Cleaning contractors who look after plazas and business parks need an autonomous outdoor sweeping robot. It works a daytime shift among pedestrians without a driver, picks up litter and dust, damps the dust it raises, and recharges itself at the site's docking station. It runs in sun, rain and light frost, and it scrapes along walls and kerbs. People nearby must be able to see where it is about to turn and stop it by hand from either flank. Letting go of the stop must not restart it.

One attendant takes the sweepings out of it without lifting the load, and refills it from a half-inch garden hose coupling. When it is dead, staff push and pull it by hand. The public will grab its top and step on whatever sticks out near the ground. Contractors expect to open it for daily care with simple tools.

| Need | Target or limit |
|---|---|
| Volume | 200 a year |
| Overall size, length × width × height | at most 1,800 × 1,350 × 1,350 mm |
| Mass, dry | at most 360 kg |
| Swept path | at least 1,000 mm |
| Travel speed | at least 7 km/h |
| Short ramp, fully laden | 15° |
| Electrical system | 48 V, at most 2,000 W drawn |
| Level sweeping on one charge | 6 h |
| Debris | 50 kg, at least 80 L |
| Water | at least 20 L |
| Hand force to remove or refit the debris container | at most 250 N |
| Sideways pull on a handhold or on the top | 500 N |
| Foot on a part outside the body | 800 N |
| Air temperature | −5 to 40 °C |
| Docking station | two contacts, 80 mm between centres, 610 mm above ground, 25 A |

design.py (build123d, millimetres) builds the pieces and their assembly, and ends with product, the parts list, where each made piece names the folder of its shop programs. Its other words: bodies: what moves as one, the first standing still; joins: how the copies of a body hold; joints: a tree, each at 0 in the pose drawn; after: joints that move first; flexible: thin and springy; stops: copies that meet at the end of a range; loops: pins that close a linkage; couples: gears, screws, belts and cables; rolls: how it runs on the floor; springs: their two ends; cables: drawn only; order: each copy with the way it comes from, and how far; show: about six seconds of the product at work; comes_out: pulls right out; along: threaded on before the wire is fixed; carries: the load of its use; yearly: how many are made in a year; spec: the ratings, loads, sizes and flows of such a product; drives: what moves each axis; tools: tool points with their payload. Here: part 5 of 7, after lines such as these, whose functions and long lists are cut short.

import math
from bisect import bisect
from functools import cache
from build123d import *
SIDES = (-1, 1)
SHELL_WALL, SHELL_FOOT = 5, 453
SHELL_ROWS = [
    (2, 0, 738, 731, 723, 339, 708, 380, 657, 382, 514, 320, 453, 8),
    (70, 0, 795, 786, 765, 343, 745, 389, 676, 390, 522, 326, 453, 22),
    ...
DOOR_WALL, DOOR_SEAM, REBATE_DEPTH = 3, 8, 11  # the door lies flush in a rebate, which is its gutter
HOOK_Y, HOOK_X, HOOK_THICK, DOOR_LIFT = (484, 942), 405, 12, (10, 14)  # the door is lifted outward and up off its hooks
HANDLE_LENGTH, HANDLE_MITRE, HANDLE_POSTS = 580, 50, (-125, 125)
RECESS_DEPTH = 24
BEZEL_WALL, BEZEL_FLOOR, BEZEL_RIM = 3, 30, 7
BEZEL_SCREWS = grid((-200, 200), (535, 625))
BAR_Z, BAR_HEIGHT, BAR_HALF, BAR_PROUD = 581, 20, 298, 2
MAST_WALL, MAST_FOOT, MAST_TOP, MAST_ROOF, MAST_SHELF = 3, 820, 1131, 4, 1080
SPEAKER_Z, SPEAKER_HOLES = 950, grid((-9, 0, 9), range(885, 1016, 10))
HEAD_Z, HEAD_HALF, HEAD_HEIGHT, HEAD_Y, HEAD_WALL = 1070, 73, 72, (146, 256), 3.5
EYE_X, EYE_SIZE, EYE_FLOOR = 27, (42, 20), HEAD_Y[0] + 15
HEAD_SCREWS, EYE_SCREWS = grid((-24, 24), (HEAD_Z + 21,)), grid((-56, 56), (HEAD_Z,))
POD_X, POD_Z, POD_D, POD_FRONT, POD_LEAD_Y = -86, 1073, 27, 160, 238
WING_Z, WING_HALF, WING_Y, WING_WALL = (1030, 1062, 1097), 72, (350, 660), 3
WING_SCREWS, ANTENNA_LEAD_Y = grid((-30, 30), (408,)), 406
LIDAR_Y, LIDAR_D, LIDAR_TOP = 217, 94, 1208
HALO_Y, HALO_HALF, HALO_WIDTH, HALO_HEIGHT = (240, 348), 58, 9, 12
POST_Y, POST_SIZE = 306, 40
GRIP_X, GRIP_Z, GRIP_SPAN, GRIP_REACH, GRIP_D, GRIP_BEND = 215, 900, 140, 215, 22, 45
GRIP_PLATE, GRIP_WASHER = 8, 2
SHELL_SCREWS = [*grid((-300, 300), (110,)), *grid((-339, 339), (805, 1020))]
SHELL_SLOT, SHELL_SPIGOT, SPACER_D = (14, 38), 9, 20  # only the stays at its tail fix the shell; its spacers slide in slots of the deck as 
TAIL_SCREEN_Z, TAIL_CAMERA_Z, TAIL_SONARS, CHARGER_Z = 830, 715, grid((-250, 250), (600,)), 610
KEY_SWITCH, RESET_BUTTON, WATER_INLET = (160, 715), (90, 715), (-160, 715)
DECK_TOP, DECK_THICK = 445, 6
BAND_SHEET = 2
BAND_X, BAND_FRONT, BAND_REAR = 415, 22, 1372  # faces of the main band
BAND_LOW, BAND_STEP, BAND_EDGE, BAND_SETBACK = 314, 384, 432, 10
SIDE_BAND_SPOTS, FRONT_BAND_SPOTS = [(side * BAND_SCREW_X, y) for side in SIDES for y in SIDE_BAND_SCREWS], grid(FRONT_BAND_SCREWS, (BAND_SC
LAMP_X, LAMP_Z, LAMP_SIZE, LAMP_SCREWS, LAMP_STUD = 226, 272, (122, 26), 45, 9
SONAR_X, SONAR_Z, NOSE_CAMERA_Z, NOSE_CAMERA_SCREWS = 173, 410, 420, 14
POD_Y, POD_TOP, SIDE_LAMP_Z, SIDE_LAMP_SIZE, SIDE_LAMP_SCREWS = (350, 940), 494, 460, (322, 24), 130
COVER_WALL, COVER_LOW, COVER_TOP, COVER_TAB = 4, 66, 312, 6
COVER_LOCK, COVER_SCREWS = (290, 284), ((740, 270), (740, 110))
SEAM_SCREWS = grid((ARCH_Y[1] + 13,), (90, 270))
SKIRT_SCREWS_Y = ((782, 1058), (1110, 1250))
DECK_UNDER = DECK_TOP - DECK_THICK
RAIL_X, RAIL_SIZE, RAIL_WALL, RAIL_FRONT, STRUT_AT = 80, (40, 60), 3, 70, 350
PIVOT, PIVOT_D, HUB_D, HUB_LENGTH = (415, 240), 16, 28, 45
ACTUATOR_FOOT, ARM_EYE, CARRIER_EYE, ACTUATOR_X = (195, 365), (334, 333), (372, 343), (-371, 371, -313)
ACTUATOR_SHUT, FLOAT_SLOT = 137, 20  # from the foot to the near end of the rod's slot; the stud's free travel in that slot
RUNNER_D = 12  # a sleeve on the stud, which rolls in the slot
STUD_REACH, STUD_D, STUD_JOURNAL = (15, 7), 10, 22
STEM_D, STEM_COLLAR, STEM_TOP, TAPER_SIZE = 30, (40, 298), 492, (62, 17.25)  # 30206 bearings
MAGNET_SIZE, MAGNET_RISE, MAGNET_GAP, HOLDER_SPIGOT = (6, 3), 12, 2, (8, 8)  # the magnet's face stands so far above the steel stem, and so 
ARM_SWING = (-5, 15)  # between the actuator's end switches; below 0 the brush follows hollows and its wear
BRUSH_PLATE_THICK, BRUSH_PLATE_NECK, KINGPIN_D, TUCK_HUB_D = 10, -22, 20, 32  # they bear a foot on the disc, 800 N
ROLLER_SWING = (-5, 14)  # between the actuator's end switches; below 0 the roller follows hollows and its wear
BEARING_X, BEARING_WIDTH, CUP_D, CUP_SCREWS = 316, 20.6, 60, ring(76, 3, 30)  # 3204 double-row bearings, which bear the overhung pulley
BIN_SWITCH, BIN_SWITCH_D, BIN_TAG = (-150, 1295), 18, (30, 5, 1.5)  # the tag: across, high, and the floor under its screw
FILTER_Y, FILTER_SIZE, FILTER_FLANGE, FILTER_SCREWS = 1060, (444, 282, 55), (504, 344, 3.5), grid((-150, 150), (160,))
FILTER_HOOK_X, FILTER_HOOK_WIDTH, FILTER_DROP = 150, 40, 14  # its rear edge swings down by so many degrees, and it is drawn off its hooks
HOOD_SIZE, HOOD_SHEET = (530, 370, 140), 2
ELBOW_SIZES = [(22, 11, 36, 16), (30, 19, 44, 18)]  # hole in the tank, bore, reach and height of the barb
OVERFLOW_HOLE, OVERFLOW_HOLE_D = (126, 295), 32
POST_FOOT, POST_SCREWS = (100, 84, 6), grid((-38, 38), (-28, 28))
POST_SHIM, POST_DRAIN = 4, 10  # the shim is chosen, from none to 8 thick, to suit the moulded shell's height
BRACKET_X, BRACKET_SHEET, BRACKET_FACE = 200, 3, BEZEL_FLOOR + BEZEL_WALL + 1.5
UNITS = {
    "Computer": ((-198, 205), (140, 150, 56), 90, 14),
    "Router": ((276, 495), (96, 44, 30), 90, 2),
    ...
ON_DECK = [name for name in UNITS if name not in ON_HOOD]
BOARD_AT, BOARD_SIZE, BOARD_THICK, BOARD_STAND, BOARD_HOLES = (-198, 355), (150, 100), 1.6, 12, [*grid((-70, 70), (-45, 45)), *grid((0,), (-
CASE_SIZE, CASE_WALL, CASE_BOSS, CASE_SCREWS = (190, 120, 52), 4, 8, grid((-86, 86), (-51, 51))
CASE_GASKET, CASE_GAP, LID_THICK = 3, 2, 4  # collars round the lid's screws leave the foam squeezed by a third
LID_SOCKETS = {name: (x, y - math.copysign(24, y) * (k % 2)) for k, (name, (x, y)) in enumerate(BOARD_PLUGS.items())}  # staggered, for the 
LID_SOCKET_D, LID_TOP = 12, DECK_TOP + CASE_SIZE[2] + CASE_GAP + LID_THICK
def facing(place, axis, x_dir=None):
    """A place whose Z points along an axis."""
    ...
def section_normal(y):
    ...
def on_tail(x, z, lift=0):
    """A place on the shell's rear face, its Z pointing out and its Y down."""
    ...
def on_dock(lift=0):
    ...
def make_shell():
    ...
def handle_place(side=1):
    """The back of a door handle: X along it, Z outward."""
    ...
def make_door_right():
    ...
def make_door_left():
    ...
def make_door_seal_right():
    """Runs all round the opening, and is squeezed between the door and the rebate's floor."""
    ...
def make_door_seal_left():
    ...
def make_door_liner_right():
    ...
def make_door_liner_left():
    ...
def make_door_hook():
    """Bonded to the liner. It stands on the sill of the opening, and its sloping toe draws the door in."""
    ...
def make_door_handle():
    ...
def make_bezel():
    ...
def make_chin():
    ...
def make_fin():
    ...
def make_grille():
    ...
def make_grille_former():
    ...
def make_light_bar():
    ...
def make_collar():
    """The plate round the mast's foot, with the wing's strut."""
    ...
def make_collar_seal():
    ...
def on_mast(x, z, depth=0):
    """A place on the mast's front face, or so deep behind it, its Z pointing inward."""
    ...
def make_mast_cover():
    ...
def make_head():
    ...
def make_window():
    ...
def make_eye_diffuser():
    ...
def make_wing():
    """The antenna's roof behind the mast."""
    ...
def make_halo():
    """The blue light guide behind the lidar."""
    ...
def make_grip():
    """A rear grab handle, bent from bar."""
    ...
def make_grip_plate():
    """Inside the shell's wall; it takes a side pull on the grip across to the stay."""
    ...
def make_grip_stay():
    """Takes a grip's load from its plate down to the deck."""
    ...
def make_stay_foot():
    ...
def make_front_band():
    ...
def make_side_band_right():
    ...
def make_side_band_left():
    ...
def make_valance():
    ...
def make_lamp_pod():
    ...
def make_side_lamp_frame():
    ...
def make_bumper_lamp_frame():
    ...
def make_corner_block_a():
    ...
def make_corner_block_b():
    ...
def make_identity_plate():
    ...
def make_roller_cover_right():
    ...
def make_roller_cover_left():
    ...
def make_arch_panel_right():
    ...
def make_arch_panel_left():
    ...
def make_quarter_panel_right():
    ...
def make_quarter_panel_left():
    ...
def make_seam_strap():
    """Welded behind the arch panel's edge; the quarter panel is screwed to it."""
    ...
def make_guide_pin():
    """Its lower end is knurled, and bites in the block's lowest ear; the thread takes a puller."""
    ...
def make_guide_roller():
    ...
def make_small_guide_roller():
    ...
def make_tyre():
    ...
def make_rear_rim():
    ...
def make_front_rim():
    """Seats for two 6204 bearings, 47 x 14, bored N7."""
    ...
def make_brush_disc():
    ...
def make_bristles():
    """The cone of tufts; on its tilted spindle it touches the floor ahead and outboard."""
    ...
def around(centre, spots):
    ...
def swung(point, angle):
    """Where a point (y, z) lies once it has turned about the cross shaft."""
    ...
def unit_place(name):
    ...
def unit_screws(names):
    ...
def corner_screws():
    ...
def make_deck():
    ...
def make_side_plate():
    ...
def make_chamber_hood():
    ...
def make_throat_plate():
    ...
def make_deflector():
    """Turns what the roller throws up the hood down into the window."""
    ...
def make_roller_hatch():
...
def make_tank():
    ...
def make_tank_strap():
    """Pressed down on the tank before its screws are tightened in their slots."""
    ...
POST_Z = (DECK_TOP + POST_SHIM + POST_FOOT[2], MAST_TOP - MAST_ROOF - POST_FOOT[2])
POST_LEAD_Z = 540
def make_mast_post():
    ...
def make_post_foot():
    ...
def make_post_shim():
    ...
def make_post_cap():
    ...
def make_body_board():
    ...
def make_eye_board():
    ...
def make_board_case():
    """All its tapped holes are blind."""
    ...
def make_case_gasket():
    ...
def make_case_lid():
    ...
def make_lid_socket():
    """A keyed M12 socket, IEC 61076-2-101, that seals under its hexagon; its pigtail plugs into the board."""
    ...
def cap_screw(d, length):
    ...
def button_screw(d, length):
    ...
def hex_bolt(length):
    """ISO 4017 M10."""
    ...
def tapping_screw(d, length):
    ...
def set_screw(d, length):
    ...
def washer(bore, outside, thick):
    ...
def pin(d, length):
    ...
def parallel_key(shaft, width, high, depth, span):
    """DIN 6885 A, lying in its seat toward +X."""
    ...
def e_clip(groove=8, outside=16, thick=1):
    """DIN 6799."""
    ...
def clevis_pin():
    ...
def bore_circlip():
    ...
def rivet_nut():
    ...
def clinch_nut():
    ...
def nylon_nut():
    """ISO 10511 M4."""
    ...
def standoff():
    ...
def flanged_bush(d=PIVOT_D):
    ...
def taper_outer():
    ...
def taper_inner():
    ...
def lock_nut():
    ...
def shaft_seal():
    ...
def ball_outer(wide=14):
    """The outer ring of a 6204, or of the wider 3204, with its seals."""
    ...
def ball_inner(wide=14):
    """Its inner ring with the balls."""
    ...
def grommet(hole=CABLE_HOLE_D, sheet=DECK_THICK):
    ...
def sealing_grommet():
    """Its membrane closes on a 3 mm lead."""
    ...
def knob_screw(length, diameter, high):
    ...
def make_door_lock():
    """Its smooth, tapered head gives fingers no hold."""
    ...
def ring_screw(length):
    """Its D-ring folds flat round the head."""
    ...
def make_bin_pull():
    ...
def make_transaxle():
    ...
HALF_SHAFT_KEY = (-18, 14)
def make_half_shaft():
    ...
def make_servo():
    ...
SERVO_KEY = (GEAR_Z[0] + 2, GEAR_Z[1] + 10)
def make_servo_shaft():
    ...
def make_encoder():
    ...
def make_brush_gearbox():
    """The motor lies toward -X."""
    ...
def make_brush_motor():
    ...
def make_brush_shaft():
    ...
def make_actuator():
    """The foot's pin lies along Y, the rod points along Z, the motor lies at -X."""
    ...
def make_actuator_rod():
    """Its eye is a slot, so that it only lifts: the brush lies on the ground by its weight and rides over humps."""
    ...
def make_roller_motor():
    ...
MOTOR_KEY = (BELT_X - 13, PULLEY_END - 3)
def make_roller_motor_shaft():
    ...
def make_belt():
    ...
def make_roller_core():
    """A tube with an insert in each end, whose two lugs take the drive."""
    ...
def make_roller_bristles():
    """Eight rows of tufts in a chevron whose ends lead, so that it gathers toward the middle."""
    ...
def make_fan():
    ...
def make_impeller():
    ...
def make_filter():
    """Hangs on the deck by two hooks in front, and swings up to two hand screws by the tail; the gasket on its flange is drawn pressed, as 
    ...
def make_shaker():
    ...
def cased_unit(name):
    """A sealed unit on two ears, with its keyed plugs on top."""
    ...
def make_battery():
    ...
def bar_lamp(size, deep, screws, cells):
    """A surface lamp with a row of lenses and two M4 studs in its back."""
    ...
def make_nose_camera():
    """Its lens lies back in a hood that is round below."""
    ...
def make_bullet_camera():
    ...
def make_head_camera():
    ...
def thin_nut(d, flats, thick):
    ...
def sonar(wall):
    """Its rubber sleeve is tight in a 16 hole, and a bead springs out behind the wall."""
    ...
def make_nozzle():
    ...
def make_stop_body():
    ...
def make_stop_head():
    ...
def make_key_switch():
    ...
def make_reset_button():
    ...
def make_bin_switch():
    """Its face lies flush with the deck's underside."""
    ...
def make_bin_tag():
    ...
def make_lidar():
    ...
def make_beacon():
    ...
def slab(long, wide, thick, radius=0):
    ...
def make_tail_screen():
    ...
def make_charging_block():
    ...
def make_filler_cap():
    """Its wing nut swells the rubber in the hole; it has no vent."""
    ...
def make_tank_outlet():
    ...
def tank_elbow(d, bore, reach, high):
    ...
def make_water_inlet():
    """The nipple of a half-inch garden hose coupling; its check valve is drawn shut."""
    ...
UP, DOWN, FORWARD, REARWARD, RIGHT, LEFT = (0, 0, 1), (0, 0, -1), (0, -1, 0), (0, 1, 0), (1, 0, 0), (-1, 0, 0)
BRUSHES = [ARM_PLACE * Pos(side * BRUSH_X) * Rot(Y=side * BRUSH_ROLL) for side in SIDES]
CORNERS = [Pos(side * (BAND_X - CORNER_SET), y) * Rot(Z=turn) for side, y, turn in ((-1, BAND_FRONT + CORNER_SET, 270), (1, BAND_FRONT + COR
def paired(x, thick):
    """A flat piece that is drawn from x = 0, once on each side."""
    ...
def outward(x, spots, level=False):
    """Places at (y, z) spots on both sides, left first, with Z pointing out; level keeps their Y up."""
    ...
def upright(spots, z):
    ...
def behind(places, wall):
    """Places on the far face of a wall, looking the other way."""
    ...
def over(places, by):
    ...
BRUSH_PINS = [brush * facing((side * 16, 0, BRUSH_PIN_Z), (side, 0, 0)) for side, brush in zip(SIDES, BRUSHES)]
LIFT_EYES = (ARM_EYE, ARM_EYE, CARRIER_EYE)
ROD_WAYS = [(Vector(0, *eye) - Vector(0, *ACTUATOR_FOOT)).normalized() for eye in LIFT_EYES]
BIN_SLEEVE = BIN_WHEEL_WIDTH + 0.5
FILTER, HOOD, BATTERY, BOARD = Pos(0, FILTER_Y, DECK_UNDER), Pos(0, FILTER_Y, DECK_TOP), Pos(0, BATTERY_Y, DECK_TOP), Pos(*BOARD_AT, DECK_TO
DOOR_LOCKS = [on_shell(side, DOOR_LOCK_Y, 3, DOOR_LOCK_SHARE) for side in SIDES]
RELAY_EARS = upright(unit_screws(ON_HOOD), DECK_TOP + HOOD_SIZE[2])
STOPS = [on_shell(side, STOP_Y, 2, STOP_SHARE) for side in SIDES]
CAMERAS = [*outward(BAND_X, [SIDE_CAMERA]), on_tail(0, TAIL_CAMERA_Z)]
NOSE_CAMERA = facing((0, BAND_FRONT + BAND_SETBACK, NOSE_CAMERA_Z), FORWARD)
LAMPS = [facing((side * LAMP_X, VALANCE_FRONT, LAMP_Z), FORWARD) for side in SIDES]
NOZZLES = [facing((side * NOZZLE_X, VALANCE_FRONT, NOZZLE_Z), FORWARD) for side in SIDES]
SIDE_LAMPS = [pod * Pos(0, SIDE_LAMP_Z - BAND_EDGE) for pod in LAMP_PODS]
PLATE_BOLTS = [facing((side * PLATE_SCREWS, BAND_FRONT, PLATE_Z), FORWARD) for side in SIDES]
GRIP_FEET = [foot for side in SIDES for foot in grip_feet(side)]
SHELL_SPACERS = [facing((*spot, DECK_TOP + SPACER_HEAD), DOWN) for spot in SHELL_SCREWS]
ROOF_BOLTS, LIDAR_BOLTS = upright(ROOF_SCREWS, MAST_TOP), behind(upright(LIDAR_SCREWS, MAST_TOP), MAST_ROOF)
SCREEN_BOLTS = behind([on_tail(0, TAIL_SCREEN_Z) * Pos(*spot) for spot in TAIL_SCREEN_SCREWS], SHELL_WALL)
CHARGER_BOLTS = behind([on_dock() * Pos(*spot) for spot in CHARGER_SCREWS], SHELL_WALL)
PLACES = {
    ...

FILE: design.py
    "Water inlet": [on_tail(*WATER_INLET)],
    "Inlet nut": [on_tail(*WATER_INLET, -SHELL_WALL - 5)],
    "Computer": [unit_place("Computer")],
    "Router": [unit_place("Router")],
    "Inertial unit": [unit_place("Inertial unit")],
    "Pump": [unit_place("Pump")],
    "Converter": [unit_place("Converter")],
    "Fuse": [unit_place("Fuse")],
    "Contactor": [unit_place("Contactor")],
    "Bus block": [unit_place("Bus block")],
    "Traction controller": [unit_place("Traction controller")],
    "Roller driver": [unit_place("Roller driver")],
    "Brush driver": [unit_place("Brush driver")],
    "Steering driver": [unit_place("Steering driver")],
    "Safety relay": [unit_place("Safety relay")],
    "Relay nut": behind(RELAY_EARS, HOOD_SHEET),
    "Unit screw": over(upright(unit_screws(ON_DECK), DECK_TOP) + RELAY_EARS, 3),
    "Case screw": behind(upright(around(BOARD_AT, CASE_SCREWS), DECK_TOP), DECK_THICK),
    "Board case": [Pos(*BOARD_AT, DECK_TOP)],
    "Board standoff": upright(around(BOARD_AT, BOARD_HOLES), DECK_TOP + CASE_BOSS),
    "Body board": [BOARD],
    "Board screw": [BOARD * Pos(*spot, BOARD_THICK) for spot in BOARD_HOLES],
    "Case gasket": [Pos(*BOARD_AT, DECK_TOP + CASE_SIZE[2])],
    "Case lid": [Pos(*BOARD_AT, LID_TOP - LID_THICK)],
    "Lid socket": upright(around(BOARD_AT, [spot for name, spot in LID_SOCKETS.items() if name != "computer"]), LID_TOP),
    "CAN socket": upright(around(BOARD_AT, [LID_SOCKETS["computer"]]), LID_TOP),
    "Lid screw": upright(around(BOARD_AT, CASE_SCREWS), LID_TOP),
    "Mast post": [Pos(0, POST_Y)],
    "Post foot": [Pos(0, POST_Y, DECK_TOP + POST_SHIM)],
    "Post shim": [Pos(0, POST_Y, DECK_TOP)],
    "Post cap": [Pos(Z=POST_Z[1])],
    "Post grommet": [facing((0, POST_Y + POST_SIZE / 2, POST_LEAD_Z), REARWARD)],
    "Roof grommet": [Pos(0, POST_Y, MAST_TOP)],
    "Post screw": upright(around((0, POST_Y), POST_SCREWS), POST_Z[0]),
    "Roof washer": ROOF_BOLTS,
    "Roof screw": over(ROOF_BOLTS, 1),
    "Lidar": [Pos(0, LIDAR_Y, MAST_TOP)],
    "Lidar washer": LIDAR_BOLTS,
    "Lidar screw": over(LIDAR_BOLTS, 1),
    "Beacon": [Pos(0, LIDAR_Y, LIDAR_TOP)],
    "Halo strip": [facing((0, HALO_Y[1] - HALO_WIDTH, MAST_TOP + 6), FORWARD)],
    "Eye board": [facing((0, EYE_FLOOR, HEAD_Z), FORWARD)],
    "Eye board screw": [facing((x, EYE_FLOOR - BOARD_THICK, z), FORWARD) for x, z in EYE_SCREWS],
    "Head screw": [on_mast(*spot, MAST_WALL) for spot in HEAD_SCREWS],
    "Wing screw": [facing((*spot, MAST_SHELF - MAST_WALL), DOWN) for spot in WING_SCREWS],
    "Head camera": [facing((POD_X, POD_FRONT, POD_Z), FORWARD)],
    "Speaker": [on_mast(0, SPEAKER_Z, MAST_WALL)],
    "Antenna": [Pos(0, ANTENNA_LEAD_Y + 31, WING_Z[2] - WING_WALL - 10)],
    "Shell nut": [facing((*spot, SHELL_FOOT), DOWN) for spot in SHELL_SCREWS],
    "Shell spacer": SHELL_SPACERS,
    "Shell washer": over(SHELL_SPACERS, SPACER_LENGTH),
    "Shell screw": over(SHELL_SPACERS, SPACER_LENGTH + 1.5),
    "Door nut": over(DOOR_LOCKS, -REBATE_DEPTH),
    "Door lock": DOOR_LOCKS,
    "Handle post": [handle_place(side) * Pos(u, 0, -RECESS_DEPTH) for side in SIDES for u in HANDLE_POSTS],
    "Handle washer": [handle_place(side) * Pos(u, 0, -RECESS_DEPTH - DOOR_WALL - 1.5) for side in SIDES for u in HANDLE_POSTS],
    "Handle screw": [handle_place(side) * Pos(u, 0, -RECESS_DEPTH - DOOR_WALL - 1.5) * Rot(X=180) for side in SIDES for u in HANDLE_POSTS],
    "Bezel nut": [facing((x, BEZEL_FLOOR + BEZEL_WALL, z), REARWARD) for x, z in BEZEL_SCREWS],
    "Bezel screw": [facing((x, BRACKET_FACE + BRACKET_SHEET, z), REARWARD) for x, z in BEZEL_SCREWS],
    "Bar strip": [facing((0, BEZEL_FLOOR, BAR_Z), FORWARD)],
    "Stop body": STOPS,
    "Stop head": STOPS,
    "Key switch": [on_tail(*KEY_SWITCH)],
    "Reset button": [on_tail(*RESET_BUTTON)],
    "Switch nut": [switch * Pos(Z=-SHELL_WALL - 5) for switch in (*STOPS, on_tail(*KEY_SWITCH), on_tail(*RESET_BUTTON))],
    "Grip sleeve": over(GRIP_FEET, -SHELL_WALL),
    "Grip washer": GRIP_FEET,
    "Grip screw": behind(GRIP_FEET, SHELL_WALL + GRIP_PLATE),
    "Tail screen": [on_tail(0, TAIL_SCREEN_Z)],
    "Screen washer": SCREEN_BOLTS,
    "Screen screw": over(SCREEN_BOLTS, 1),
    "Charging block": [on_dock()],
    "Charging washer": CHARGER_BOLTS,
    "Charging screw": over(CHARGER_BOLTS, 1),
    "Tail sonar": [on_tail(*spot) for spot in TAIL_SONARS],
    "Nose sonar": [facing((side * SONAR_X, BAND_FRONT + BAND_SETBACK, SONAR_Z), FORWARD) for side in SIDES],
    "Camera": CAMERAS,
    "Camera nut": [camera * Pos(Z=-wall - 4) for camera, wall in zip(CAMERAS, (BAND_SHEET, BAND_SHEET, SHELL_WALL))],
    "Side band screw": upright(SIDE_BAND_SPOTS, DECK_TOP + BAND_SHEET),
    "Front band screw": behind(upright(FRONT_BAND_SPOTS, DECK_TOP), DECK_THICK),
    "Front band nut": upright(FRONT_BAND_SPOTS, DECK_TOP + BAND_SHEET),
    "Corner screw": upright(corner_screws(), DECK_TOP),
    "Guide pin": over(CORNERS, BAND_LOW),
    "Plate screw": over(PLATE_BOLTS, 1.5),
    "Plate nut": behind(PLATE_BOLTS, BAND_SHEET),
    "Nose camera": [NOSE_CAMERA],
    "Nose camera screw": [NOSE_CAMERA * Pos(side * NOSE_CAMERA_SCREWS, 0, -BAND_SHEET) * Rot(X=180) for side in SIDES],
    "Bumper lamp": LAMPS,
    "Bumper lamp nut": behind([lamp * Pos(side * LAMP_SCREWS) for lamp in LAMPS for side in SIDES], BAND_SHEET),
    "Bumper lamp frame": LAMPS,
    "Side lamp": SIDE_LAMPS,
    "Side lamp nut": behind([lamp * Pos(side * SIDE_LAMP_SCREWS) for lamp in SIDE_LAMPS for side in SIDES], BAND_SHEET),
    "Side lamp frame": SIDE_LAMPS,
    "Nozzle": NOZZLES,
    "Nozzle nut": [nozzle * Pos(Z=-BAND_SHEET - 4) for nozzle in NOZZLES],
    "Cover tab": outward(BAND_X - COVER_WALL - COVER_TAB, [COVER_LOCK], True),
    "Cover lock": outward(BAND_X, [COVER_LOCK]),
    "Cover washer": outward(BAND_X, COVER_SCREWS),
    "Cover screw": outward(BAND_X + 1.6, COVER_SCREWS),
    "Panel screw": [facing((side * (BAND_X - 14), y, BAND_LOW - BAND_SHEET), DOWN) for side in SIDES for y in sum(SKIRT_SCREWS_Y, ())],
    "Seam strap": paired(BAND_X - 2 * BAND_SHEET, BAND_SHEET),
    "Seam screw": outward(BAND_X, SEAM_SCREWS),
}


def copies(name, piece):
    return [place * piece for place in PLACES[name]]


def every(*names):
    return [f"{name}-{k + 1}" for name in names for k in range(len(PLACES[name]))]


def half(side, *names):
    """The copies of paired pieces on one side: -1 left, 1 right."""
    return [copy for name in names for k, copy in enumerate(every(name)) if (k >= len(PLACES[name]) / 2) == (side > 0)]


if __name__ == "__main__":
    assembly = Compound(children=[
        *copies("Shell", make_shell()),  # Shell
        *copies("Door right", make_door_right()),  # Door right
        *copies("Door liner right", make_door_liner_right()),  # Door liner right
        *copies("Door seal right", make_door_seal_right()),  # Door seal right
        *copies("Door left", make_door_left()),  # Door left

        *copies("Door liner left", make_door_liner_left()),  # Door liner left
        *copies("Door seal left", make_door_seal_left()),  # Door seal left
        *copies("Door hook", make_door_hook()),  # Door hook
        *copies("Door handle", make_door_handle()),  # Door handle
        *copies("Bezel", make_bezel()),  # Bezel
        *copies("Chin", make_chin()),  # Chin
        *copies("Fin", make_fin()),  # Fin
        *copies("Grille", make_grille()),  # Grille
        *copies("Grille former", make_grille_former()),  # Grille former
        *copies("Light bar", make_light_bar()),  # Light bar
        *copies("Collar", make_collar()),  # Collar
        *copies("Collar seal", make_collar_seal()),  # Collar seal
        *copies("Mast cover", make_mast_cover()),  # Mast cover
        *copies("Head", make_head()),  # Head
        *copies("Window", make_window()),  # Window
        *copies("Eye diffuser", make_eye_diffuser()),  # Eye diffuser
        *copies("Wing", make_wing()),  # Wing
        *copies("Halo", make_halo()),  # Halo
        *copies("Grip", make_grip()),  # Grip
        *copies("Grip plate", make_grip_plate()),  # Grip plate
        *copies("Grip stay", make_grip_stay()),  # Grip stay
        *copies("Stay foot", make_stay_foot()),  # Stay foot
        *copies("Stay screw", button_screw(6, 16)),  # Stay screw
        *copies("Front band", make_front_band()),  # Front band
        *copies("Valance", make_valance()),  # Valance
        *copies("Side band right", make_side_band_right()),  # Side band right
        *copies("Roller cover right", make_roller_cover_right()),  # Roller cover right
        *copies("Arch panel right", make_arch_panel_right()),  # Arch panel right
        *copies("Quarter panel right", make_quarter_panel_right()),  # Quarter panel right
        *copies("Side band left", make_side_band_left()),  # Side band left
        *copies("Roller cover left", make_roller_cover_left()),  # Roller cover left
        *copies("Arch panel left", make_arch_panel_left()),  # Arch panel left
        *copies("Quarter panel left", make_quarter_panel_left()),  # Quarter panel left
        *copies("Lamp pod", make_lamp_pod()),  # Lamp pod
        *copies("Corner block A", make_corner_block_a()),  # Corner block A
        *copies("Corner block B", make_corner_block_b()),  # Corner block B
        *copies("Guide roller", make_guide_roller()),  # Guide roller
        *copies("Small guide roller", make_small_guide_roller()),  # Small guide roller
        *copies("Identity plate", make_identity_plate()),  # Identity plate
        *copies("Front tyre", make_tyre()),  # Front tyre
        *copies("Front rim", make_front_rim()),  # Front rim
        *copies("Rear tyre", make_tyre()),  # Rear tyre
        *copies("Rear rim", make_rear_rim()),  # Rear rim
        *copies("Brush disc", make_brush_disc()),  # Brush disc
        *copies("Bristles", make_bristles()),  # Bristles
        *copies("Deck", make_deck()),  # Deck
        *copies("Side plate", make_side_plate()),  # Side plate
        *copies("Chamber hood", make_chamber_hood()),  # Chamber hood
        *copies("Throat plate", make_throat_plate()),  # Throat plate
        *copies("Deflector", make_deflector()),  # Deflector
        *copies("Nose rail", make_nose_rail()),  # Nose rail
        *copies("Nose strut", make_nose_strut()),  # Nose strut
        *copies("Bumper stay", make_bumper_stay()),  # Bumper stay
        *copies("Hanger", make_hanger()),  # Hanger
        *copies("Foot stud", make_foot_stud()),  # Foot stud
        *copies("Axle block", make_axle_block()),  # Axle block
        *copies("Bin rail", make_bin_rail()),  # Bin rail
        *copies("Roller hatch", make_roller_hatch()),  # Roller hatch
        *copies("Hatch screw", button_screw(6, 10)),  # Hatch screw
        *copies("Cover post", make_cover_post()),  # Cover post
        *copies("Knob lug", make_knob_lug()),  # Knob lug
        *copies("Bezel bracket", make_bezel_bracket()),  # Bezel bracket
        *copies("Toe cushion", make_toe_cushion()),  # Toe cushion
        *copies("Bracket nut", clinch_nut()),  # Bracket nut
        *copies("Bracket washer", washer(5.3, 20, 1.5)),  # Bracket washer
        *copies("Bracket screw", button_screw(5, 12)),  # Bracket screw
        *copies("Grommet", grommet()),  # Grommet
        *copies("Flap", make_flap()),  # Flap
        *copies("Front flap", make_front_flap()),  # Front flap
        *copies("Flap strip", make_flap_strip()),  # Flap strip
        *copies("Flap screw", button_screw(5, 10)),  # Flap screw
        *copies("Flap nut", clinch_nut()),  # Flap nut
        *copies("Side skirt", make_side_skirt()),  # Side skirt
        *copies("Side skirt strip", make_side_skirt_strip()),  # Side skirt strip
        *copies("Side skirt screw", button_screw(5, 10)),  # Side skirt screw
        *copies("Side skirt nut", clinch_nut()),  # Side skirt nut
        *copies("Transaxle", make_transaxle()),  # Transaxle
        *copies("Half shaft", make_half_shaft()),  # Half shaft
        *copies("Transaxle screw", cap_screw(8, 20)),  # Transaxle screw
        *copies("Rear hub key", parallel_key(25, 8, 7, 4, HALF_SHAFT_KEY)),  # Rear hub key
        *copies("Rear hub", make_rear_hub()),  # Rear hub
        *copies("Rear hub washer", washer(8.4, 32, 2)),  # Rear hub washer
        *copies("Rear hub screw", cap_screw(8, 20)),  # Rear hub screw
        *copies("Wheel bolt", hex_bolt(16)),  # Wheel bolt
        *copies("Headstock", make_headstock()),  # Headstock
        *copies("Headstock screw", cap_screw(6, 16)),  # Headstock screw
        *copies("Stem bearing outer ring", taper_outer()),  # Stem bearing outer ring
        *copies("Stem bearing inner ring", taper_inner()),  # Stem bearing inner ring
        *copies("Stem sleeve", make_stem_sleeve()),  # Stem sleeve
        *copies("Stem seal", shaft_seal()),  # Stem seal
        *copies("Fork crown", make_fork_crown()),  # Fork crown
        *copies("Fork leg", make_fork_leg()),  # Fork leg
        *copies("Stem", make_stem()),  # Stem
        *copies("Stem key", parallel_key(STEM_D, 8, 7, 4, STEM_KEY)),  # Stem key
        *copies("Steering gear", make_steering_gear()),  # Steering gear
        *copies("Stem nut", lock_nut()),  # Stem nut
        *copies("Magnet holder", make_magnet_holder()),  # Magnet holder
        *copies("Stem magnet", pin(*MAGNET_SIZE)),  # Stem magnet
        *copies("Servo bridge", make_servo_bridge()),  # Servo bridge
        *copies("Bridge screw", cap_screw(5, 8)),  # Bridge screw
        *copies("Servo", make_servo()),  # Servo
        *copies("Servo shaft", make_servo_shaft()),  # Servo shaft
        *copies("Servo screw", cap_screw(5, 12)),  # Servo screw
        *copies("Pinion key", parallel_key(14, 5, 5, 3, SERVO_KEY)),  # Pinion key
        *copies("Steering pinion", make_steering_pinion()),  # Steering pinion
        *copies("Pinion screw", set_screw(5, 6)),  # Pinion screw
        *copies("Encoder stand", make_encoder_stand()),  # Encoder stand
        *copies("Steering encoder", make_encoder()),  # Steering encoder
        *copies("Encoder screw", cap_screw(3, 25)),  # Encoder screw
        *copies("Front axle", make_front_axle()),  # Front axle
        *copies("Wheel bearing outer ring", ball_outer()),  # Wheel bearing outer ring
        *copies("Wheel bearing inner ring", ball_inner()),  # Wheel bearing inner ring
        *copies("Axle spacer", make_axle_spacer()),  # Axle spacer
        *copies("Axle bolt", hex_bolt(25)),  # Axle bolt
        *copies("Cross shaft", make_cross_shaft()),  # Cross shaft
        *copies("Cross shaft washer", washer(6.4, 25, 1.5)),  # Cross shaft washer
        *copies("Cross shaft screw", cap_screw(6, 16)),  # Cross shaft screw
        *copies("Brush arm left", make_brush_arm_left()),  # Brush arm left
        *copies("Brush arm right", make_brush_arm_right()),  # Brush arm right
        *copies("Arm hub", make_pivot_hub()),  # Arm hub
        *copies("Arm stud", make_lever_stud()),  # Arm stud
        *copies("Arm inner bush", flanged_bush()),  # Arm inner bush
        *copies("Arm outer bush", flanged_bush()),  # Arm outer bush
        *copies("Tuck hub", make_tuck_hub()),  # Tuck hub
        *copies("Hub web", make_hub_web()),  # Hub web
        *copies("Tuck lower bush", flanged_bush(KINGPIN_D)),  # Tuck lower bush
        *copies("Tuck upper bush", flanged_bush(KINGPIN_D)),  # Tuck upper bush
        *copies("Tuck stop", make_tuck_stop()),  # Tuck stop
        *copies("Tuck spring", make_tuck_spring()),  # Tuck spring
        *copies("Brush plate", make_brush_plate()),  # Brush plate
        *copies("Kingpin", make_kingpin()),  # Kingpin
        *copies("Kingpin washer", washer(6.4, 30, 1.5)),  # Kingpin washer
        *copies("Kingpin screw", cap_screw(6, 16)),  # Kingpin screw
        *copies("Brush gearbox", make_brush_gearbox()),  # Brush gearbox
        *copies("Brush motor", make_brush_motor()),  # Brush motor
        *copies("Brush shaft", make_brush_shaft()),  # Brush shaft
        *copies("Gearbox screw", button_screw(6, 20)),  # Gearbox screw
        *copies("Brush hub", make_brush_hub()),  # Brush hub
        *copies("Brush screw", cap_screw(6, 18)),  # Brush screw
        *copies("Brush pin", clevis_pin()),  # Brush pin
        *copies("Brush clip", e_clip(5, 11, 0.7)),  # Brush clip
        *copies("Brush actuator", make_actuator()),  # Brush actuator
        *copies("Brush actuator rod", make_actuator_rod()),  # Brush actuator rod
        *copies("Roller actuator", make_actuator()),  # Roller actuator
        *copies("Roller actuator rod", make_actuator_rod()),  # Roller actuator rod
        *copies("Runner", washer(STUD_D + 0.1, RUNNER_D, 20)),  # Runner
        *copies("Foot clip", e_clip()),  # Foot clip
        *copies("Arm clip", e_clip()),  # Arm clip
        *copies("Carrier clip", e_clip()),  # Carrier clip
        *copies("Drive arm", make_drive_arm()),  # Drive arm
        *copies("Lift lever", make_lift_lever()),  # Lift lever
        *copies("Idler arm", make_idler_arm()),  # Idler arm
        *copies("Idler screw", cap_screw(6, 12)),  # Idler screw
        *copies("Guard post", make_guard_post()),  # Guard post
        *copies("Belt guard", make_belt_guard()),  # Belt guard
        *copies("Guard screw", button_screw(6, 10)),  # Guard screw
        *copies("Carrier tube", make_carrier_tube()),  # Carrier tube
        *copies("Carrier hub", make_pivot_hub()),  # Carrier hub
        *copies("Carrier stud", make_lever_stud()),  # Carrier stud
        *copies("Carrier bush", flanged_bush()),  # Carrier bush
        *copies("Bearing cup", make_bearing_cup()),  # Bearing cup
        *copies("Cup screw", button_screw(6, 12)),  # Cup screw
        *copies("Roller bearing outer ring", ball_outer(BEARING_WIDTH)),  # Roller bearing outer ring
        *copies("Roller bearing inner ring", ball_inner(BEARING_WIDTH)),  # Roller bearing inner ring
        *copies("Cup circlip", bore_circlip()),  # Cup circlip
        *copies("Idler stub", make_idler_stub()),  # Idler stub
        *copies("Drive stub", make_drive_stub()),  # Drive stub
        *copies("Roller key", parallel_key(20, 6, 6, 3.5, STUB_KEY)),  # Roller key
        *copies("Roller pulley", make_roller_pulley()),  # Roller pulley
        *copies("Stub washer", washer(8.4, 28, 2)),  # Stub washer
        *copies("Stub screw", cap_screw(8, 16)),  # Stub screw
        *copies("Roller core", make_roller_core()),  # Roller core
        *copies("Roller bristles", make_roller_bristles()),  # Roller bristles
        *copies("Roller motor", make_roller_motor()),  # Roller motor
        *copies("Roller motor shaft", make_roller_motor_shaft()),  # Roller motor shaft
        *copies("Roller motor screw", button_screw(6, 16)),  # Roller motor screw
        *copies("Motor key", parallel_key(19, 6, 6, 3.5, MOTOR_KEY)),  # Motor key
        *copies("Motor pulley", make_motor_pulley()),  # Motor pulley
        *copies("Motor washer", washer(6.4, 25, 1.5)),  # Motor washer
        *copies("Motor pulley screw", cap_screw(6, 16)),  # Motor pulley screw
        *copies("Belt", make_belt()),  # Belt
        *copies("Bin", make_bin()),  # Bin
        *copies("Bin axle", make_bin_axle()),  # Bin axle
        *copies("Bin axle washer", washer(6.4, 25, 1.5)),  # Bin axle washer
        *copies("Skid nut", rivet_nut()),  # Skid nut
        *copies("Bin skid", make_bin_skid()),  # Bin skid
        *copies("Skid screw", button_screw(6, 40)),  # Skid screw
        *copies("Bin wheel sleeve", washer(6.2, 10, BIN_SLEEVE)),  # Bin wheel sleeve
        *copies("Bin wheel", make_bin_wheel()),  # Bin wheel
        *copies("Bin wheel washer", washer(6.4, 18, 1.6)),  # Bin wheel washer
        *copies("Bin wheel screw", button_screw(6, 40)),  # Bin wheel screw
        *copies("Bin seal", make_bin_seal()),  # Bin seal
        *copies("Mouth seal", make_mouth_seal()),  # Mouth seal
        *copies("Bin fascia", make_bin_fascia()),  # Bin fascia
        *copies("Fascia nut", rivet_nut()),  # Fascia nut
        *copies("Fascia screw", button_screw(6, 20)),  # Fascia screw
        *copies("Bin pull", make_bin_pull()),  # Bin pull
        *copies("Pull screw", cap_screw(6, 25)),  # Pull screw
        *copies("Bin knob", knob_screw(10, 32, 22)),  # Bin knob
        *copies("Bin switch", make_bin_switch()),  # Bin switch
        *copies("Bin switch nut", thin_nut(BIN_SWITCH_D, 24, 4)),  # Bin switch nut
        *copies("Bin tag", make_bin_tag()),  # Bin tag
        *copies("Tag screw", tapping_screw(4.2, 13)),  # Tag screw
        *copies("Filter", make_filter()),  # Filter
        *copies("Filter screw", ring_screw(12)),  # Filter screw
        *copies("Shaker", make_shaker()),  # Shaker
        *copies("Shaker screw", button_screw(5, 10)),  # Shaker screw
        *copies("Shaker strap", make_shaker_strap()),  # Shaker strap
        *copies("Shaker pad", make_shaker_pad()),  # Shaker pad
        *copies("Filter hood", make_filter_hood()),  # Filter hood
        *copies("Hood end", make_hood_end()),  # Hood end
        *copies("Hood grommet", grommet(12, HOOD_SHEET)),  # Hood grommet
        *copies("Fan", make_fan()),  # Fan
        *copies("Impeller", make_impeller()),  # Impeller
        *copies("Fan screw", cap_screw(5, 10)),  # Fan screw
        *copies("Exhaust duct", make_exhaust_duct()),  # Exhaust duct
        *copies("Fan seal", make_fan_seal()),  # Fan seal
        *copies("Vent seal", make_vent_seal()),  # Vent seal
        *copies("Vent baffle", make_vent_baffle()),  # Vent baffle
        *copies("Baffle seal", make_baffle_seal()),  # Baffle seal
        *copies("Duct screw", button_screw(6, 25)),  # Duct screw
        *copies("Duct washer", washer(6.4, 25, 1.5)),  # Duct washer
        *copies("Duct nut", rivet_nut()),  # Duct nut
        *copies("Battery", make_battery()),  # Battery
        *copies("Battery screw", cap_screw(6, 12)),  # Battery screw
        *copies("Tank shelf", make_tank_shelf()),  # Tank shelf
        *copies("Shelf screw", cap_screw(5, 8)),  # Shelf screw
        *copies("Tank", make_tank()),  # Tank
        *copies("Tank strap", make_tank_strap()),  # Tank strap
        *copies("Strap screw", button_screw(5, 8)),  # Strap screw
        *copies("Strap nut", clinch_nut()),  # Strap nut
        *copies("Filler cap", make_filler_cap()),  # Filler cap
        *copies("Tank outlet", make_tank_outlet()),  # Tank outlet
        *copies("Tank elbow", tank_elbow(*ELBOW_SIZES[0])),  # Tank elbow
        *copies("Overflow elbow", tank_elbow(*ELBOW_SIZES[1])),  # Overflow elbow
        *copies("Overflow grommet", grommet(OVERFLOW_HOLE_D)),  # Overflow grommet
        *copies("Water inlet", make_water_inlet()),  # Water inlet
        *copies("Inlet nut", thin_nut(22, 27, 5)),  # Inlet nut
        *copies("Computer", cased_unit("Computer")),  # Computer
        *copies("Router", cased_unit("Router")),  # Router
        *copies("Inertial unit", cased_unit("Inertial unit")),  # Inertial unit
        *copies("Pump", cased_unit("Pump")),  # Pump
        *copies("Converter", cased_unit("Converter")),  # Converter
        *copies("Fuse", cased_unit("Fuse")),  # Fuse
        *copies("Contactor", cased_unit("Contactor")),  # Contactor
        *copies("Bus block", cased_unit("Bus block")),  # Bus block
        *copies("Traction controller", cased_unit("Traction controller")),  # Traction controller
        *copies("Roller driver", cased_unit("Roller driver")),  # Roller driver
        *copies("Brush driver", cased_unit("Brush driver")),  # Brush driver
        *copies("Steering driver", cased_unit("Steering driver")),  # Steering driver
        *copies("Safety relay", cased_unit("Safety relay")),  # Safety relay
        *copies("Relay nut", clinch_nut()),  # Relay nut
        *copies("Unit screw", cap_screw(5, 8)),  # Unit screw
        *copies("Case screw", cap_screw(5, 16)),  # Case screw
        *copies("Board case", make_board_case()),  # Board case
        *copies("Board standoff", standoff()),  # Board standoff
        *copies("Body board", make_body_board()),  # Body board
        *copies("Board screw", cap_screw(3, 6)),  # Board screw
        *copies("Case gasket", make_case_gasket()),  # Case gasket
        *copies("Case lid", make_case_lid()),  # Case lid
        *copies("Lid socket", make_lid_socket()),  # Lid socket
        *copies("CAN socket", make_lid_socket()),  # CAN socket
        *copies("Lid screw", cap_screw(5, 16)),  # Lid screw
        *copies("Mast post", make_mast_post()),  # Mast post
        *copies("Post foot", make_post_foot()),  # Post foot
        *copies("Post shim", make_post_shim()),  # Post shim
        *copies("Post cap", make_post_cap()),  # Post cap
        *copies("Post grommet", grommet(18, RAIL_WALL)),  # Post grommet
        *copies("Roof grommet", sealing_grommet()),  # Roof grommet
        *copies("Post screw", cap_screw(6, 20)),  # Post screw
        *copies("Roof washer", washer(5.3, 15, 1)),  # Roof washer
        *copies("Roof screw", button_screw(5, 12)),  # Roof screw
        *copies("Lidar", make_lidar()),  # Lidar
        *copies("Lidar washer", washer(4.3, 12, 1)),  # Lidar washer
        *copies("Lidar screw", cap_screw(4, 12)),  # Lidar screw
        *copies("Beacon", make_beacon()),  # Beacon
        *copies("Halo strip", slab(70, 10, 3)),  # Halo strip
        *copies("Eye board", make_eye_board()),  # Eye board
        *copies("Eye board screw", tapping_screw(2.9, 9.5)),  # Eye board screw
        *copies("Head screw", tapping_screw(3.5, 16)),  # Head screw
        *copies("Wing screw", tapping_screw(4.2, 16)),  # Wing screw
        *copies("Head camera", make_head_camera()),  # Head camera
        *copies("Speaker", pin(45, 16)),  # Speaker
        *copies("Antenna", slab(36, 36, 10, 6)),  # Antenna
        *copies("Shell nut", rivet_nut()),  # Shell nut
        *copies("Shell spacer", make_shell_spacer()),  # Shell spacer
        *copies("Shell washer", washer(6.4, SPACER_D, 1.5)),  # Shell washer
        *copies("Shell screw", cap_screw(6, 35)),  # Shell screw
        *copies("Door nut", rivet_nut()),  # Door nut
        *copies("Door lock", make_door_lock()),  # Door lock
        *copies("Handle post", make_handle_post()),  # Handle post
        *copies("Handle washer", washer(6.4, 25, 1.5)),  # Handle washer
        *copies("Handle screw", button_screw(6, 40)),  # Handle screw
        *copies("Bezel nut", rivet_nut()),  # Bezel nut
        *copies("Bezel screw", button_screw(6, 22)),  # Bezel screw
        *copies("Bar strip", slab(450, 12, 4)),  # Bar strip
        *copies("Stop body", make_stop_body()),  # Stop body
        *copies("Stop head", make_stop_head()),  # Stop head
        *copies("Key switch", make_key_switch()),  # Key switch
        *copies("Reset button", make_reset_button()),  # Reset button
        *copies("Switch nut", thin_nut(22, 27, 5)),  # Switch nut
        *copies("Grip sleeve", washer(8.4, GRIP_D, SHELL_WALL)),  # Grip sleeve
        *copies("Grip washer", washer(8.4, 32, GRIP_WASHER)),  # Grip washer
        *copies("Grip screw", cap_screw(8, 30)),  # Grip screw
        *copies("Tail screen", make_tail_screen()),  # Tail screen
        *copies("Screen washer", washer(4.3, 12, 1)),  # Screen washer
        *copies("Screen screw", button_screw(4, 14)),  # Screen screw
        *copies("Charging block", make_charging_block()),  # Charging block
        *copies("Charging washer", washer(5.3, 15, 1)),  # Charging washer
        *copies("Charging screw", button_screw(5, 16)),  # Charging screw
        *copies("Tail sonar", sonar(SHELL_WALL)),  # Tail sonar
        *copies("Nose sonar", sonar(BAND_SHEET)),  # Nose sonar
        *copies("Camera", make_bullet_camera()),  # Camera
        *copies("Camera nut", thin_nut(16, 20, 4)),  # Camera nut
        *copies("Side band screw", button_screw(5, 8)),  # Side band screw
        *copies("Front band screw", cap_screw(5, 10)),  # Front band screw
        *copies("Front band nut", clinch_nut()),  # Front band nut
        *copies("Corner screw", button_screw(8, 20)),  # Corner screw
        *copies("Guide pin", make_guide_pin()),  # Guide pin
        *copies("Plate screw", button_screw(4, 10)),  # Plate screw
        *copies("Plate nut", nylon_nut()),  # Plate nut
        *copies("Nose camera", make_nose_camera()),  # Nose camera
        *copies("Nose camera screw", button_screw(4, 8)),  # Nose camera screw
        *copies("Bumper lamp", bar_lamp(LAMP_SIZE, 9, LAMP_SCREWS, 6)),  # Bumper lamp
        *copies("Bumper lamp nut", nylon_nut()),  # Bumper lamp nut
        *copies("Bumper lamp frame", make_bumper_lamp_frame()),  # Bumper lamp frame
        *copies("Side lamp", bar_lamp(SIDE_LAMP_SIZE, 9, SIDE_LAMP_SCREWS, 0)),  # Side lamp
        *copies("Side lamp nut", nylon_nut()),  # Side lamp nut
        *copies("Side lamp frame", make_side_lamp_frame()),  # Side lamp frame
        *copies("Nozzle", make_nozzle()),  # Nozzle
        *copies("Nozzle nut", thin_nut(10, 14, 4)),  # Nozzle nut
        *copies("Cover tab", make_cover_tab()),  # Cover tab
        *copies("Cover lock", knob_screw(10, 30, 10)),  # Cover lock
        *copies("Cover washer", washer(6.4, 18, 1.6)),  # Cover washer
        *copies("Cover screw", button_screw(6, 16)),  # Cover screw
        *copies("Panel screw", tapping_screw(4.8, 13)),  # Panel screw
        *copies("Seam strap", make_seam_strap()),  # Seam strap
        *copies("Seam screw", tapping_screw(4.8, 13)),  # Seam screw
    ])


# ---------------------------------------------------------------- the product
HANDS = tuple(zip(SIDES, ("left", "right")))
LIFTS = {"left": "left arm", "right": "right arm", "roller": "carrier"}
KNOB_OUT, BIN_OUT = 11 * 360, 620


def place_of(copy):
    name, number = copy.rsplit("-", 1)
    return PLACES[name][int(number) - 1]


def joined(kind, base, *names):
    return [[copy, base, kind] for copy in every(*names)]


def pairs(kind, first, second):
    """Each copy of one piece with the like-numbered copy of another."""
    return [[a, b, kind] for a, b in zip(every(first), every(second))]


def put(listed, toward=UP, travel=100):
    return [{"put": listed, "from": tuple(toward), "travel": travel}]


def slid(listed, *path):
    return [{"put": listed, "path": path}]


def swung_in(listed, at, axis, angle, *path):
    return [{"put": listed, "turn": {"at": at, "axis": axis, "angle": angle}, "path": path}]


def fit(listed, travel=50, sense=1):
    """Steps that bring copies along their own Z; those that come the same way share a step."""
    ways = {}
    for copy in listed:
        ways.setdefault(tuple(round(sense * c, 6) + 0.0 for c in Plane(place_of(copy)).z_dir), []).append(copy)
    return [step for toward, group in ways.items() for step in put(group, toward, travel)]


def keyed(listed, travel=20):
    """Keys drop into their seats along their own X."""
    return [step for copy in listed for step in put([copy], Plane(place_of(copy)).x_dir, travel)]


def built(name, first, *steps):
    return [{"group": name, "steps": [{"put": first}, *sum(steps, [])]}]


def hinge(name, on, moves, at, axis, span=None):
    return {"name": name, "type": "hinge", "on": on, "moves": moves, "at": at, "axis": axis, **({"range": span} if span else {})}


def rod_travel(eye, axis, angle):
    """How far an actuator's rod moves out when its lever turns about the cross shaft."""
    return math.trunc(10 * (math.dist(swung(eye, axis[0] * angle), ACTUATOR_FOOT) - math.dist(eye, ACTUATOR_FOOT))) / 10


ARMS_UP, ROLLER_UP = rod_travel(ARM_EYE, LEFT, ARM_SWING[1]), rod_travel(CARRIER_EYE, RIGHT, ROLLER_SWING[1])
HANGING = {f"{name} float": 0 for name in LIFTS}


def lift_joints(name, k, lever, axis, swing):
    x, eye = ACTUATOR_X[k], LIFT_EYES[k]
    return [
        hinge(f"{lever} pivot", "frame", lever, (x, *PIVOT), axis, swing),
        hinge(f"{name} actuator pivot", "frame", f"{name} actuator", (x, *ACTUATOR_FOOT), RIGHT, (-10, 10)),
        {"name": f"{name} lift", "type": "slide", "on": f"{name} actuator", "moves": f"{name} rod", "at": (x, *eye), "axis": tuple(ROD_WAYS[k]), "range": sorted(rod_travel(eye, axis, angle) for angle in swing),
         "after": {f"{name} float": 0}},  # it lifts once the runner lies at the slot's end
        {"name": f"{name} float", "type": "slide", "on": f"{name} rod", "moves": f"{name} runner", "at": (x, *eye), "axis": tuple(ROD_WAYS[k] * -axis[0]), "range": (0, FLOAT_SLOT),
         "holds_by": "load"},  # the ground lifts the brush, and its weight brings it back
    ]


def drive(joint, fixed, moving, rated, peak, speed, **more):
    return {"joint": joint, "by": [fixed, moving], "rated": rated, "peak": peak, "speed": speed, **more}


def side_arm_steps(side, hand):
    out, own = (side, 0, 0), lambda *names: half(side, *names)
    up = Plane(BRUSHES[side > 0]).z_dir
    return [
        *built(f"{hand} plate", own("Brush plate"), fit(own("Kingpin")), put(own("Brush gearbox", "Brush motor", "Brush shaft"), up), fit(own("Gearbox screw"))),
        *built(f"{hand} arm", [f"Brush arm {hand}-1"], fit(own("Tuck hub", "Tuck stop"), 60, -1), fit(own("Hub web"), 20), fit(own("Arm hub", "Arm stud"), 60), fit(own("Arm inner bush", "Arm outer bush", "Tuck lower bush", "Tuck upper bush"), 25),
               put([f"@{hand} plate"], -up), fit(own("Kingpin washer"), 20), fit(own("Kingpin screw"), 20), put(own("Tuck spring"), up, 30)),
        *put([f"@{hand} arm"], out, 120), *put([f"Runner-{1 + (side > 0)}"], out, 40), *put(own("Brush actuator", "Brush actuator rod"), out, 60),
    ]


def side_brush_steps(side, hand):
    """A worn brush comes off with its hub once the clip and the loose pin are drawn."""
    own = lambda *names: half(side, *names)
    return [
        *built(f"{hand} brush", own("Brush disc", "Bristles"), fit(own("Brush hub")), fit(own("Brush screw"))),
        *put([f"@{hand} brush"], -Plane(BRUSHES[side > 0]).z_dir), *fit(own("Brush pin"), 40), *put(own("Brush clip"), -Plane(BRUSH_PINS[side > 0]).x_dir, 20),
    ]


def corner_steps(k, block_copy):
    place = CORNERS[k]
    side, out = math.copysign(1, place.position.X), Plane(place).x_dir - Plane(place).y_dir
    return [
        *built(f"corner {k + 1}", [block_copy], put([f"Guide roller-{k + 1}", f"Small guide roller-{k + 1}"], out.normalized()), put([f"Guide pin-{k + 1}"], DOWN, 130)),
        *put([f"@corner {k + 1}"], (side, 0, 0), 120),
    ]


def side_band_steps(side, hand):
    out, own = (side, 0, 0), lambda *names: half(side, *names)
    return [
        *built(f"{hand} band", [f"Side band {hand}-1"], put(own("Lamp pod")), put(own("Cover tab"), DOWN), put(own("Side lamp"), out), put(own("Side lamp frame"), out), fit(own("Side lamp nut"), 20),
               put([f"Camera-{1 + (side > 0)}"], out), put([f"Camera nut-{1 + (side > 0)}"], (-side, 0, 0), 30),
               built(f"{hand} arch", [f"Arch panel {hand}-1"], put(own("Seam strap"), (-side, 0, 0))), put([f"@{hand} arch"], DOWN), put([f"Quarter panel {hand}-1"], out),
               fit(own("Panel screw", "Seam screw"), 20)),
        *put([f"@{hand} band"], out, 150),
        *fit(own("Side band screw")), *put([f"Roller cover {hand}-1"], out),
    ]


def hatch_steps(side, hand):
    own = lambda *names: half(side, *names)
    return built(f"{hand} hatch", own("Roller hatch"), fit(own("Cover post", "Side skirt nut")), fit(own("Side skirt")), fit(own("Side skirt strip")), fit(own("Side skirt screw")))


def cup_steps(side, hand):
    own = lambda *names: half(side, *names)
    return built(f"{hand} cup", own("Bearing cup"), fit(own("Roller bearing outer ring", "Roller bearing inner ring")), fit(own("Cup circlip")))


def door_steps(side, hand):
    own = lambda *names: half(side, *names)
    return [
        *built(f"{hand} door", [f"Door {hand}-1"], fit(own("Handle post")), fit(own("Door handle")), fit(own("Handle washer"), 20, -1), fit(own("Handle screw")),
               put([f"Door liner {hand}-1"], (-side, 0, 0)), put([*own("Door hook"), f"Door seal {hand}-1"], (-side, 0, 0))),
        *slid([f"@{hand} door"], (side * DOOR_LIFT[0], 0, DOOR_LIFT[1]), (side * 140, 0, 0)),
    ]


INTO_TAIL = tuple(section_normal(SHELL_ROWS[-1][0]) * -160), (0, 0, -600)
INTO_NOSE = (0, 110, 0), (0, 0, -300)
ORDER = [
    # welded chassis
    {"put": ["Deck-1"]}, *put(every("Side plate"), DOWN), *put(every("Deflector"), DOWN, 400),
    *built("chamber hood", every("Chamber hood"), fit(every("Flap nut")[:4])), *put(["@chamber hood"], FORWARD, 300),
    *built("throat", every("Throat plate"), fit(every("Flap nut")[4:])), *put(["@throat"], DOWN, 400), *put(every("Nose rail"), FORWARD, 620),
    *put(every("Nose strut"), DOWN), *put(every("Hanger", "Bumper stay"), DOWN), *fit(every("Foot stud"), 30), *put(every("Axle block"), DOWN, 130), *put(every("Bin rail"), REARWARD, 600),
    *fit(every("Knob lug")), *put(every("Shaker strap")), *put(every("Hood end")), *built("filter hood", every("Filter hood"), fit(every("Relay nut"))), *put(["@filter hood"], UP, 160),
    *fit(every("Grommet", "Hood grommet", "Overflow grommet"), 30),
    *put(every("Bin seal"), DOWN, 420), *put(every("Mouth seal"), REARWARD, 620), *put(every("Board case")), *fit(every("Case screw"), 250), *put(every("Bin switch")), *put(every("Bin switch nut")),
    # fan and filter, from the bin's bay
    *put(every("Fan", "Impeller")), *fit(every("Fan screw"), 560), *fit(every("Fan seal")),
    *slid(every("Shaker"), (0, 0, 5), (0, 90, 0), (0, 0, -200), (0, 400, 0)), *fit(every("Shaker screw"), 100), *put(every("Shaker pad"), DOWN),

    *swung_in(every("Filter"), (0, FILTER_Y - FILTER_FLANGE[1] / 2, DECK_UNDER), LEFT, FILTER_DROP, (0, 45, 0), (0, 0, -60), (0, 500, 0)), *fit(every("Filter screw"), 100),
    # steering
    *put(every("Headstock"), DOWN), *fit(every("Headstock screw")), *put(["Stem bearing outer ring-1", "Stem bearing inner ring-1"], DOWN), *put(every("Stem seal"), DOWN),
    *built("fork", every("Fork crown"), put(every("Stem")), put(every("Fork leg"), DOWN)), *put(["@fork"], DOWN, 220),
    *put(every("Stem sleeve"), UP, 200), *put(["Stem bearing outer ring-2", "Stem bearing inner ring-2"]), *keyed(every("Stem key")), *put(every("Steering gear")), *put(every("Stem nut")),
    *built("magnet", every("Magnet holder"), put(every("Stem magnet"))), *put(["@magnet"]),
    *built("servo", every("Servo", "Servo shaft"), keyed(every("Pinion key")), put(every("Steering pinion"), DOWN), fit(every("Pinion screw"), 12),
           put(every("Servo bridge"), DOWN), fit(every("Servo screw")), put(every("Encoder stand")), put(every("Steering encoder")), fit(every("Encoder screw"))),
    *put(["@servo"]), *fit(every("Bridge screw")),
    *built("front wheel", every("Front rim", "Front tyre"), put(every("Front axle"), RIGHT), fit(every("Wheel bearing outer ring", "Wheel bearing inner ring")), fit(every("Axle spacer"))),
    *put(["@front wheel"], DOWN, 180), *fit(every("Axle bolt")),
    # traction
    *put(every("Transaxle", "Half shaft"), DOWN, 160), *fit(every("Transaxle screw")), *keyed(every("Rear hub key")),
    *fit(every("Rear hub")), *fit(every("Rear hub washer")), *fit(every("Rear hub screw")), *fit(every("Rear rim", "Rear tyre"), 100), *fit(every("Wheel bolt")),
    # roller
    *built("carrier", every("Carrier tube"), put(every("Lift lever"), LEFT), put(every("Drive arm"), RIGHT), fit(every("Carrier hub"), 60), fit(every("Carrier stud", "Guard post")), fit(every("Carrier bush"))),
    *hatch_steps(1, "right"), *put(["@right hatch"], RIGHT), *slid(["@carrier"], (0, -60, -60), (0, 0, -340)), *put(every("Cross shaft"), RIGHT, 800), *fit(half(1, "Hatch screw")),
    *fit(every("Front flap", "Flap"), 12), *fit(every("Flap strip"), 12), *fit(every("Flap screw"), 15),
    *slid(every("Roller motor", "Roller motor shaft"), (-40, 0, 0), (0, -130, -45), (0, -40, -300)), *fit(every("Roller motor screw")),
    *keyed(every("Motor key")), *fit(every("Motor pulley")), *fit(every("Motor washer")), *fit(every("Motor pulley screw")),
    *put(every("Roller core", "Roller bristles"), DOWN, 250),  # in service it is changed from the left, its tufts bending through the arch
    *fit(every("Drive stub"), 100), *cup_steps(1, "right"), *put(["@right cup"], RIGHT), *fit(half(1, "Cup screw")),
    *slid(every("Roller key"), (0, 4, 0), (40, 0, 0)), *fit(every("Roller pulley")), *fit(half(1, "Stub washer")), *fit(half(1, "Stub screw")),
    {"put": every("Belt"), "in_place": "wound"},  # slipped over both pulleys with the motor slid back
    *fit(every("Belt guard")), *fit(every("Guard screw")), *put(every("Runner")[2:], RIGHT, 40), *put(every("Roller actuator", "Roller actuator rod"), RIGHT, 60),
    *hatch_steps(-1, "left"), *put(["@left hatch"], LEFT), *fit(half(-1, "Hatch screw")),
    *built("idler", every("Idler arm"), cup_steps(-1, "left"), put(["@left cup"], LEFT), fit(half(-1, "Cup screw")), put(every("Idler stub"), RIGHT), fit(half(-1, "Stub washer")), fit(half(-1, "Stub screw"))),
    *put(["@idler"], LEFT), *fit(every("Idler screw")),
    # side arms
    *(step for side, hand in HANDS for step in side_arm_steps(side, hand)),
    *(step for copy in every("Foot clip", "Arm clip", "Carrier clip") for step in put([copy], -Plane(place_of(copy)).x_dir, 20)),
    *fit(every("Cross shaft washer")), *fit(every("Cross shaft screw")),
    # on the deck
    *put(every(*UNITS)), *fit(every("Unit screw"), 90), *put(every("Board standoff")), *put(every("Body board")), *fit(every("Board screw")),
    *put(every("Case gasket")), *built("case lid", every("Case lid"), *(put([socket]) for socket in every("Lid socket", "CAN socket"))), *put(["@case lid"]), *fit(every("Lid screw")),
    *put(every("Battery")), *fit(every("Battery screw"), 230), *built("shelf", every("Tank shelf"), fit(every("Strap nut"))), *put(["@shelf"], UP, 240), *fit(every("Shelf screw")),
    *built("tank", every("Tank"), fit(every("Filler cap", "Tank outlet", "Tank elbow", "Overflow elbow"))), *put(["@tank"]), *put(every("Tank strap"), UP, 240), *fit(every("Strap screw"), 20),
    *built("post", every("Mast post"), put(every("Post foot"), DOWN), put(every("Post cap"))), *put(every("Post shim")), *put(["@post"]), *fit(every("Post grommet")), *fit(every("Post screw"), 100),
    # bumper
    *(step for k, copy in enumerate(("Corner block B-1", "Corner block A-1", "Corner block A-2", "Corner block B-2")) for step in corner_steps(k, copy)), *fit(every("Corner screw")),
    *built("front band", every("Front band"), put(every("Front band nut")), put(every("Valance"), DOWN), fit(every("Identity plate", "Nose camera", "Nose sonar", "Bumper lamp", "Nozzle")), fit(every("Bumper lamp frame")),
           fit(every("Plate screw", "Nose camera screw", "Bumper lamp nut"), 20), fit(every("Plate nut"), 20), fit(every("Nozzle nut"), 25, -1)),
    *put(["@front band"], FORWARD, 260), *fit(every("Front band screw"), 300), *(step for side, hand in HANDS for step in side_band_steps(side, hand)),
    *fit(every("Cover lock", "Cover washer")), *fit(every("Cover screw")),
    # shell, fitted out on the bench and screwed down from below
    *(step for side, hand in HANDS for step in built(f"{hand} stay", half(side, "Grip stay"), put(half(side, "Stay foot"), DOWN), fit(half(side, "Grip plate")))),
    *(step for side, hand in HANDS for step in built(f"{hand} bracket", half(side, "Bezel bracket"), fit(half(side, "Bracket nut"), 20), put(half(side, "Toe cushion"), FORWARD))),
    *built("duct", every("Exhaust duct"), fit(half(1, "Duct nut")), put(every("Vent seal"), RIGHT)),
    *built("baffle", every("Vent baffle"), fit(half(-1, "Duct nut")), fit(every("Baffle seal"))),
    *built("front panel", every("Bezel"), fit(every("Bezel nut")), put(every("Chin", "Fin", "Grille former", "Bar strip"), FORWARD), put(every("Grille"), FORWARD), put(every("Light bar"), FORWARD)),
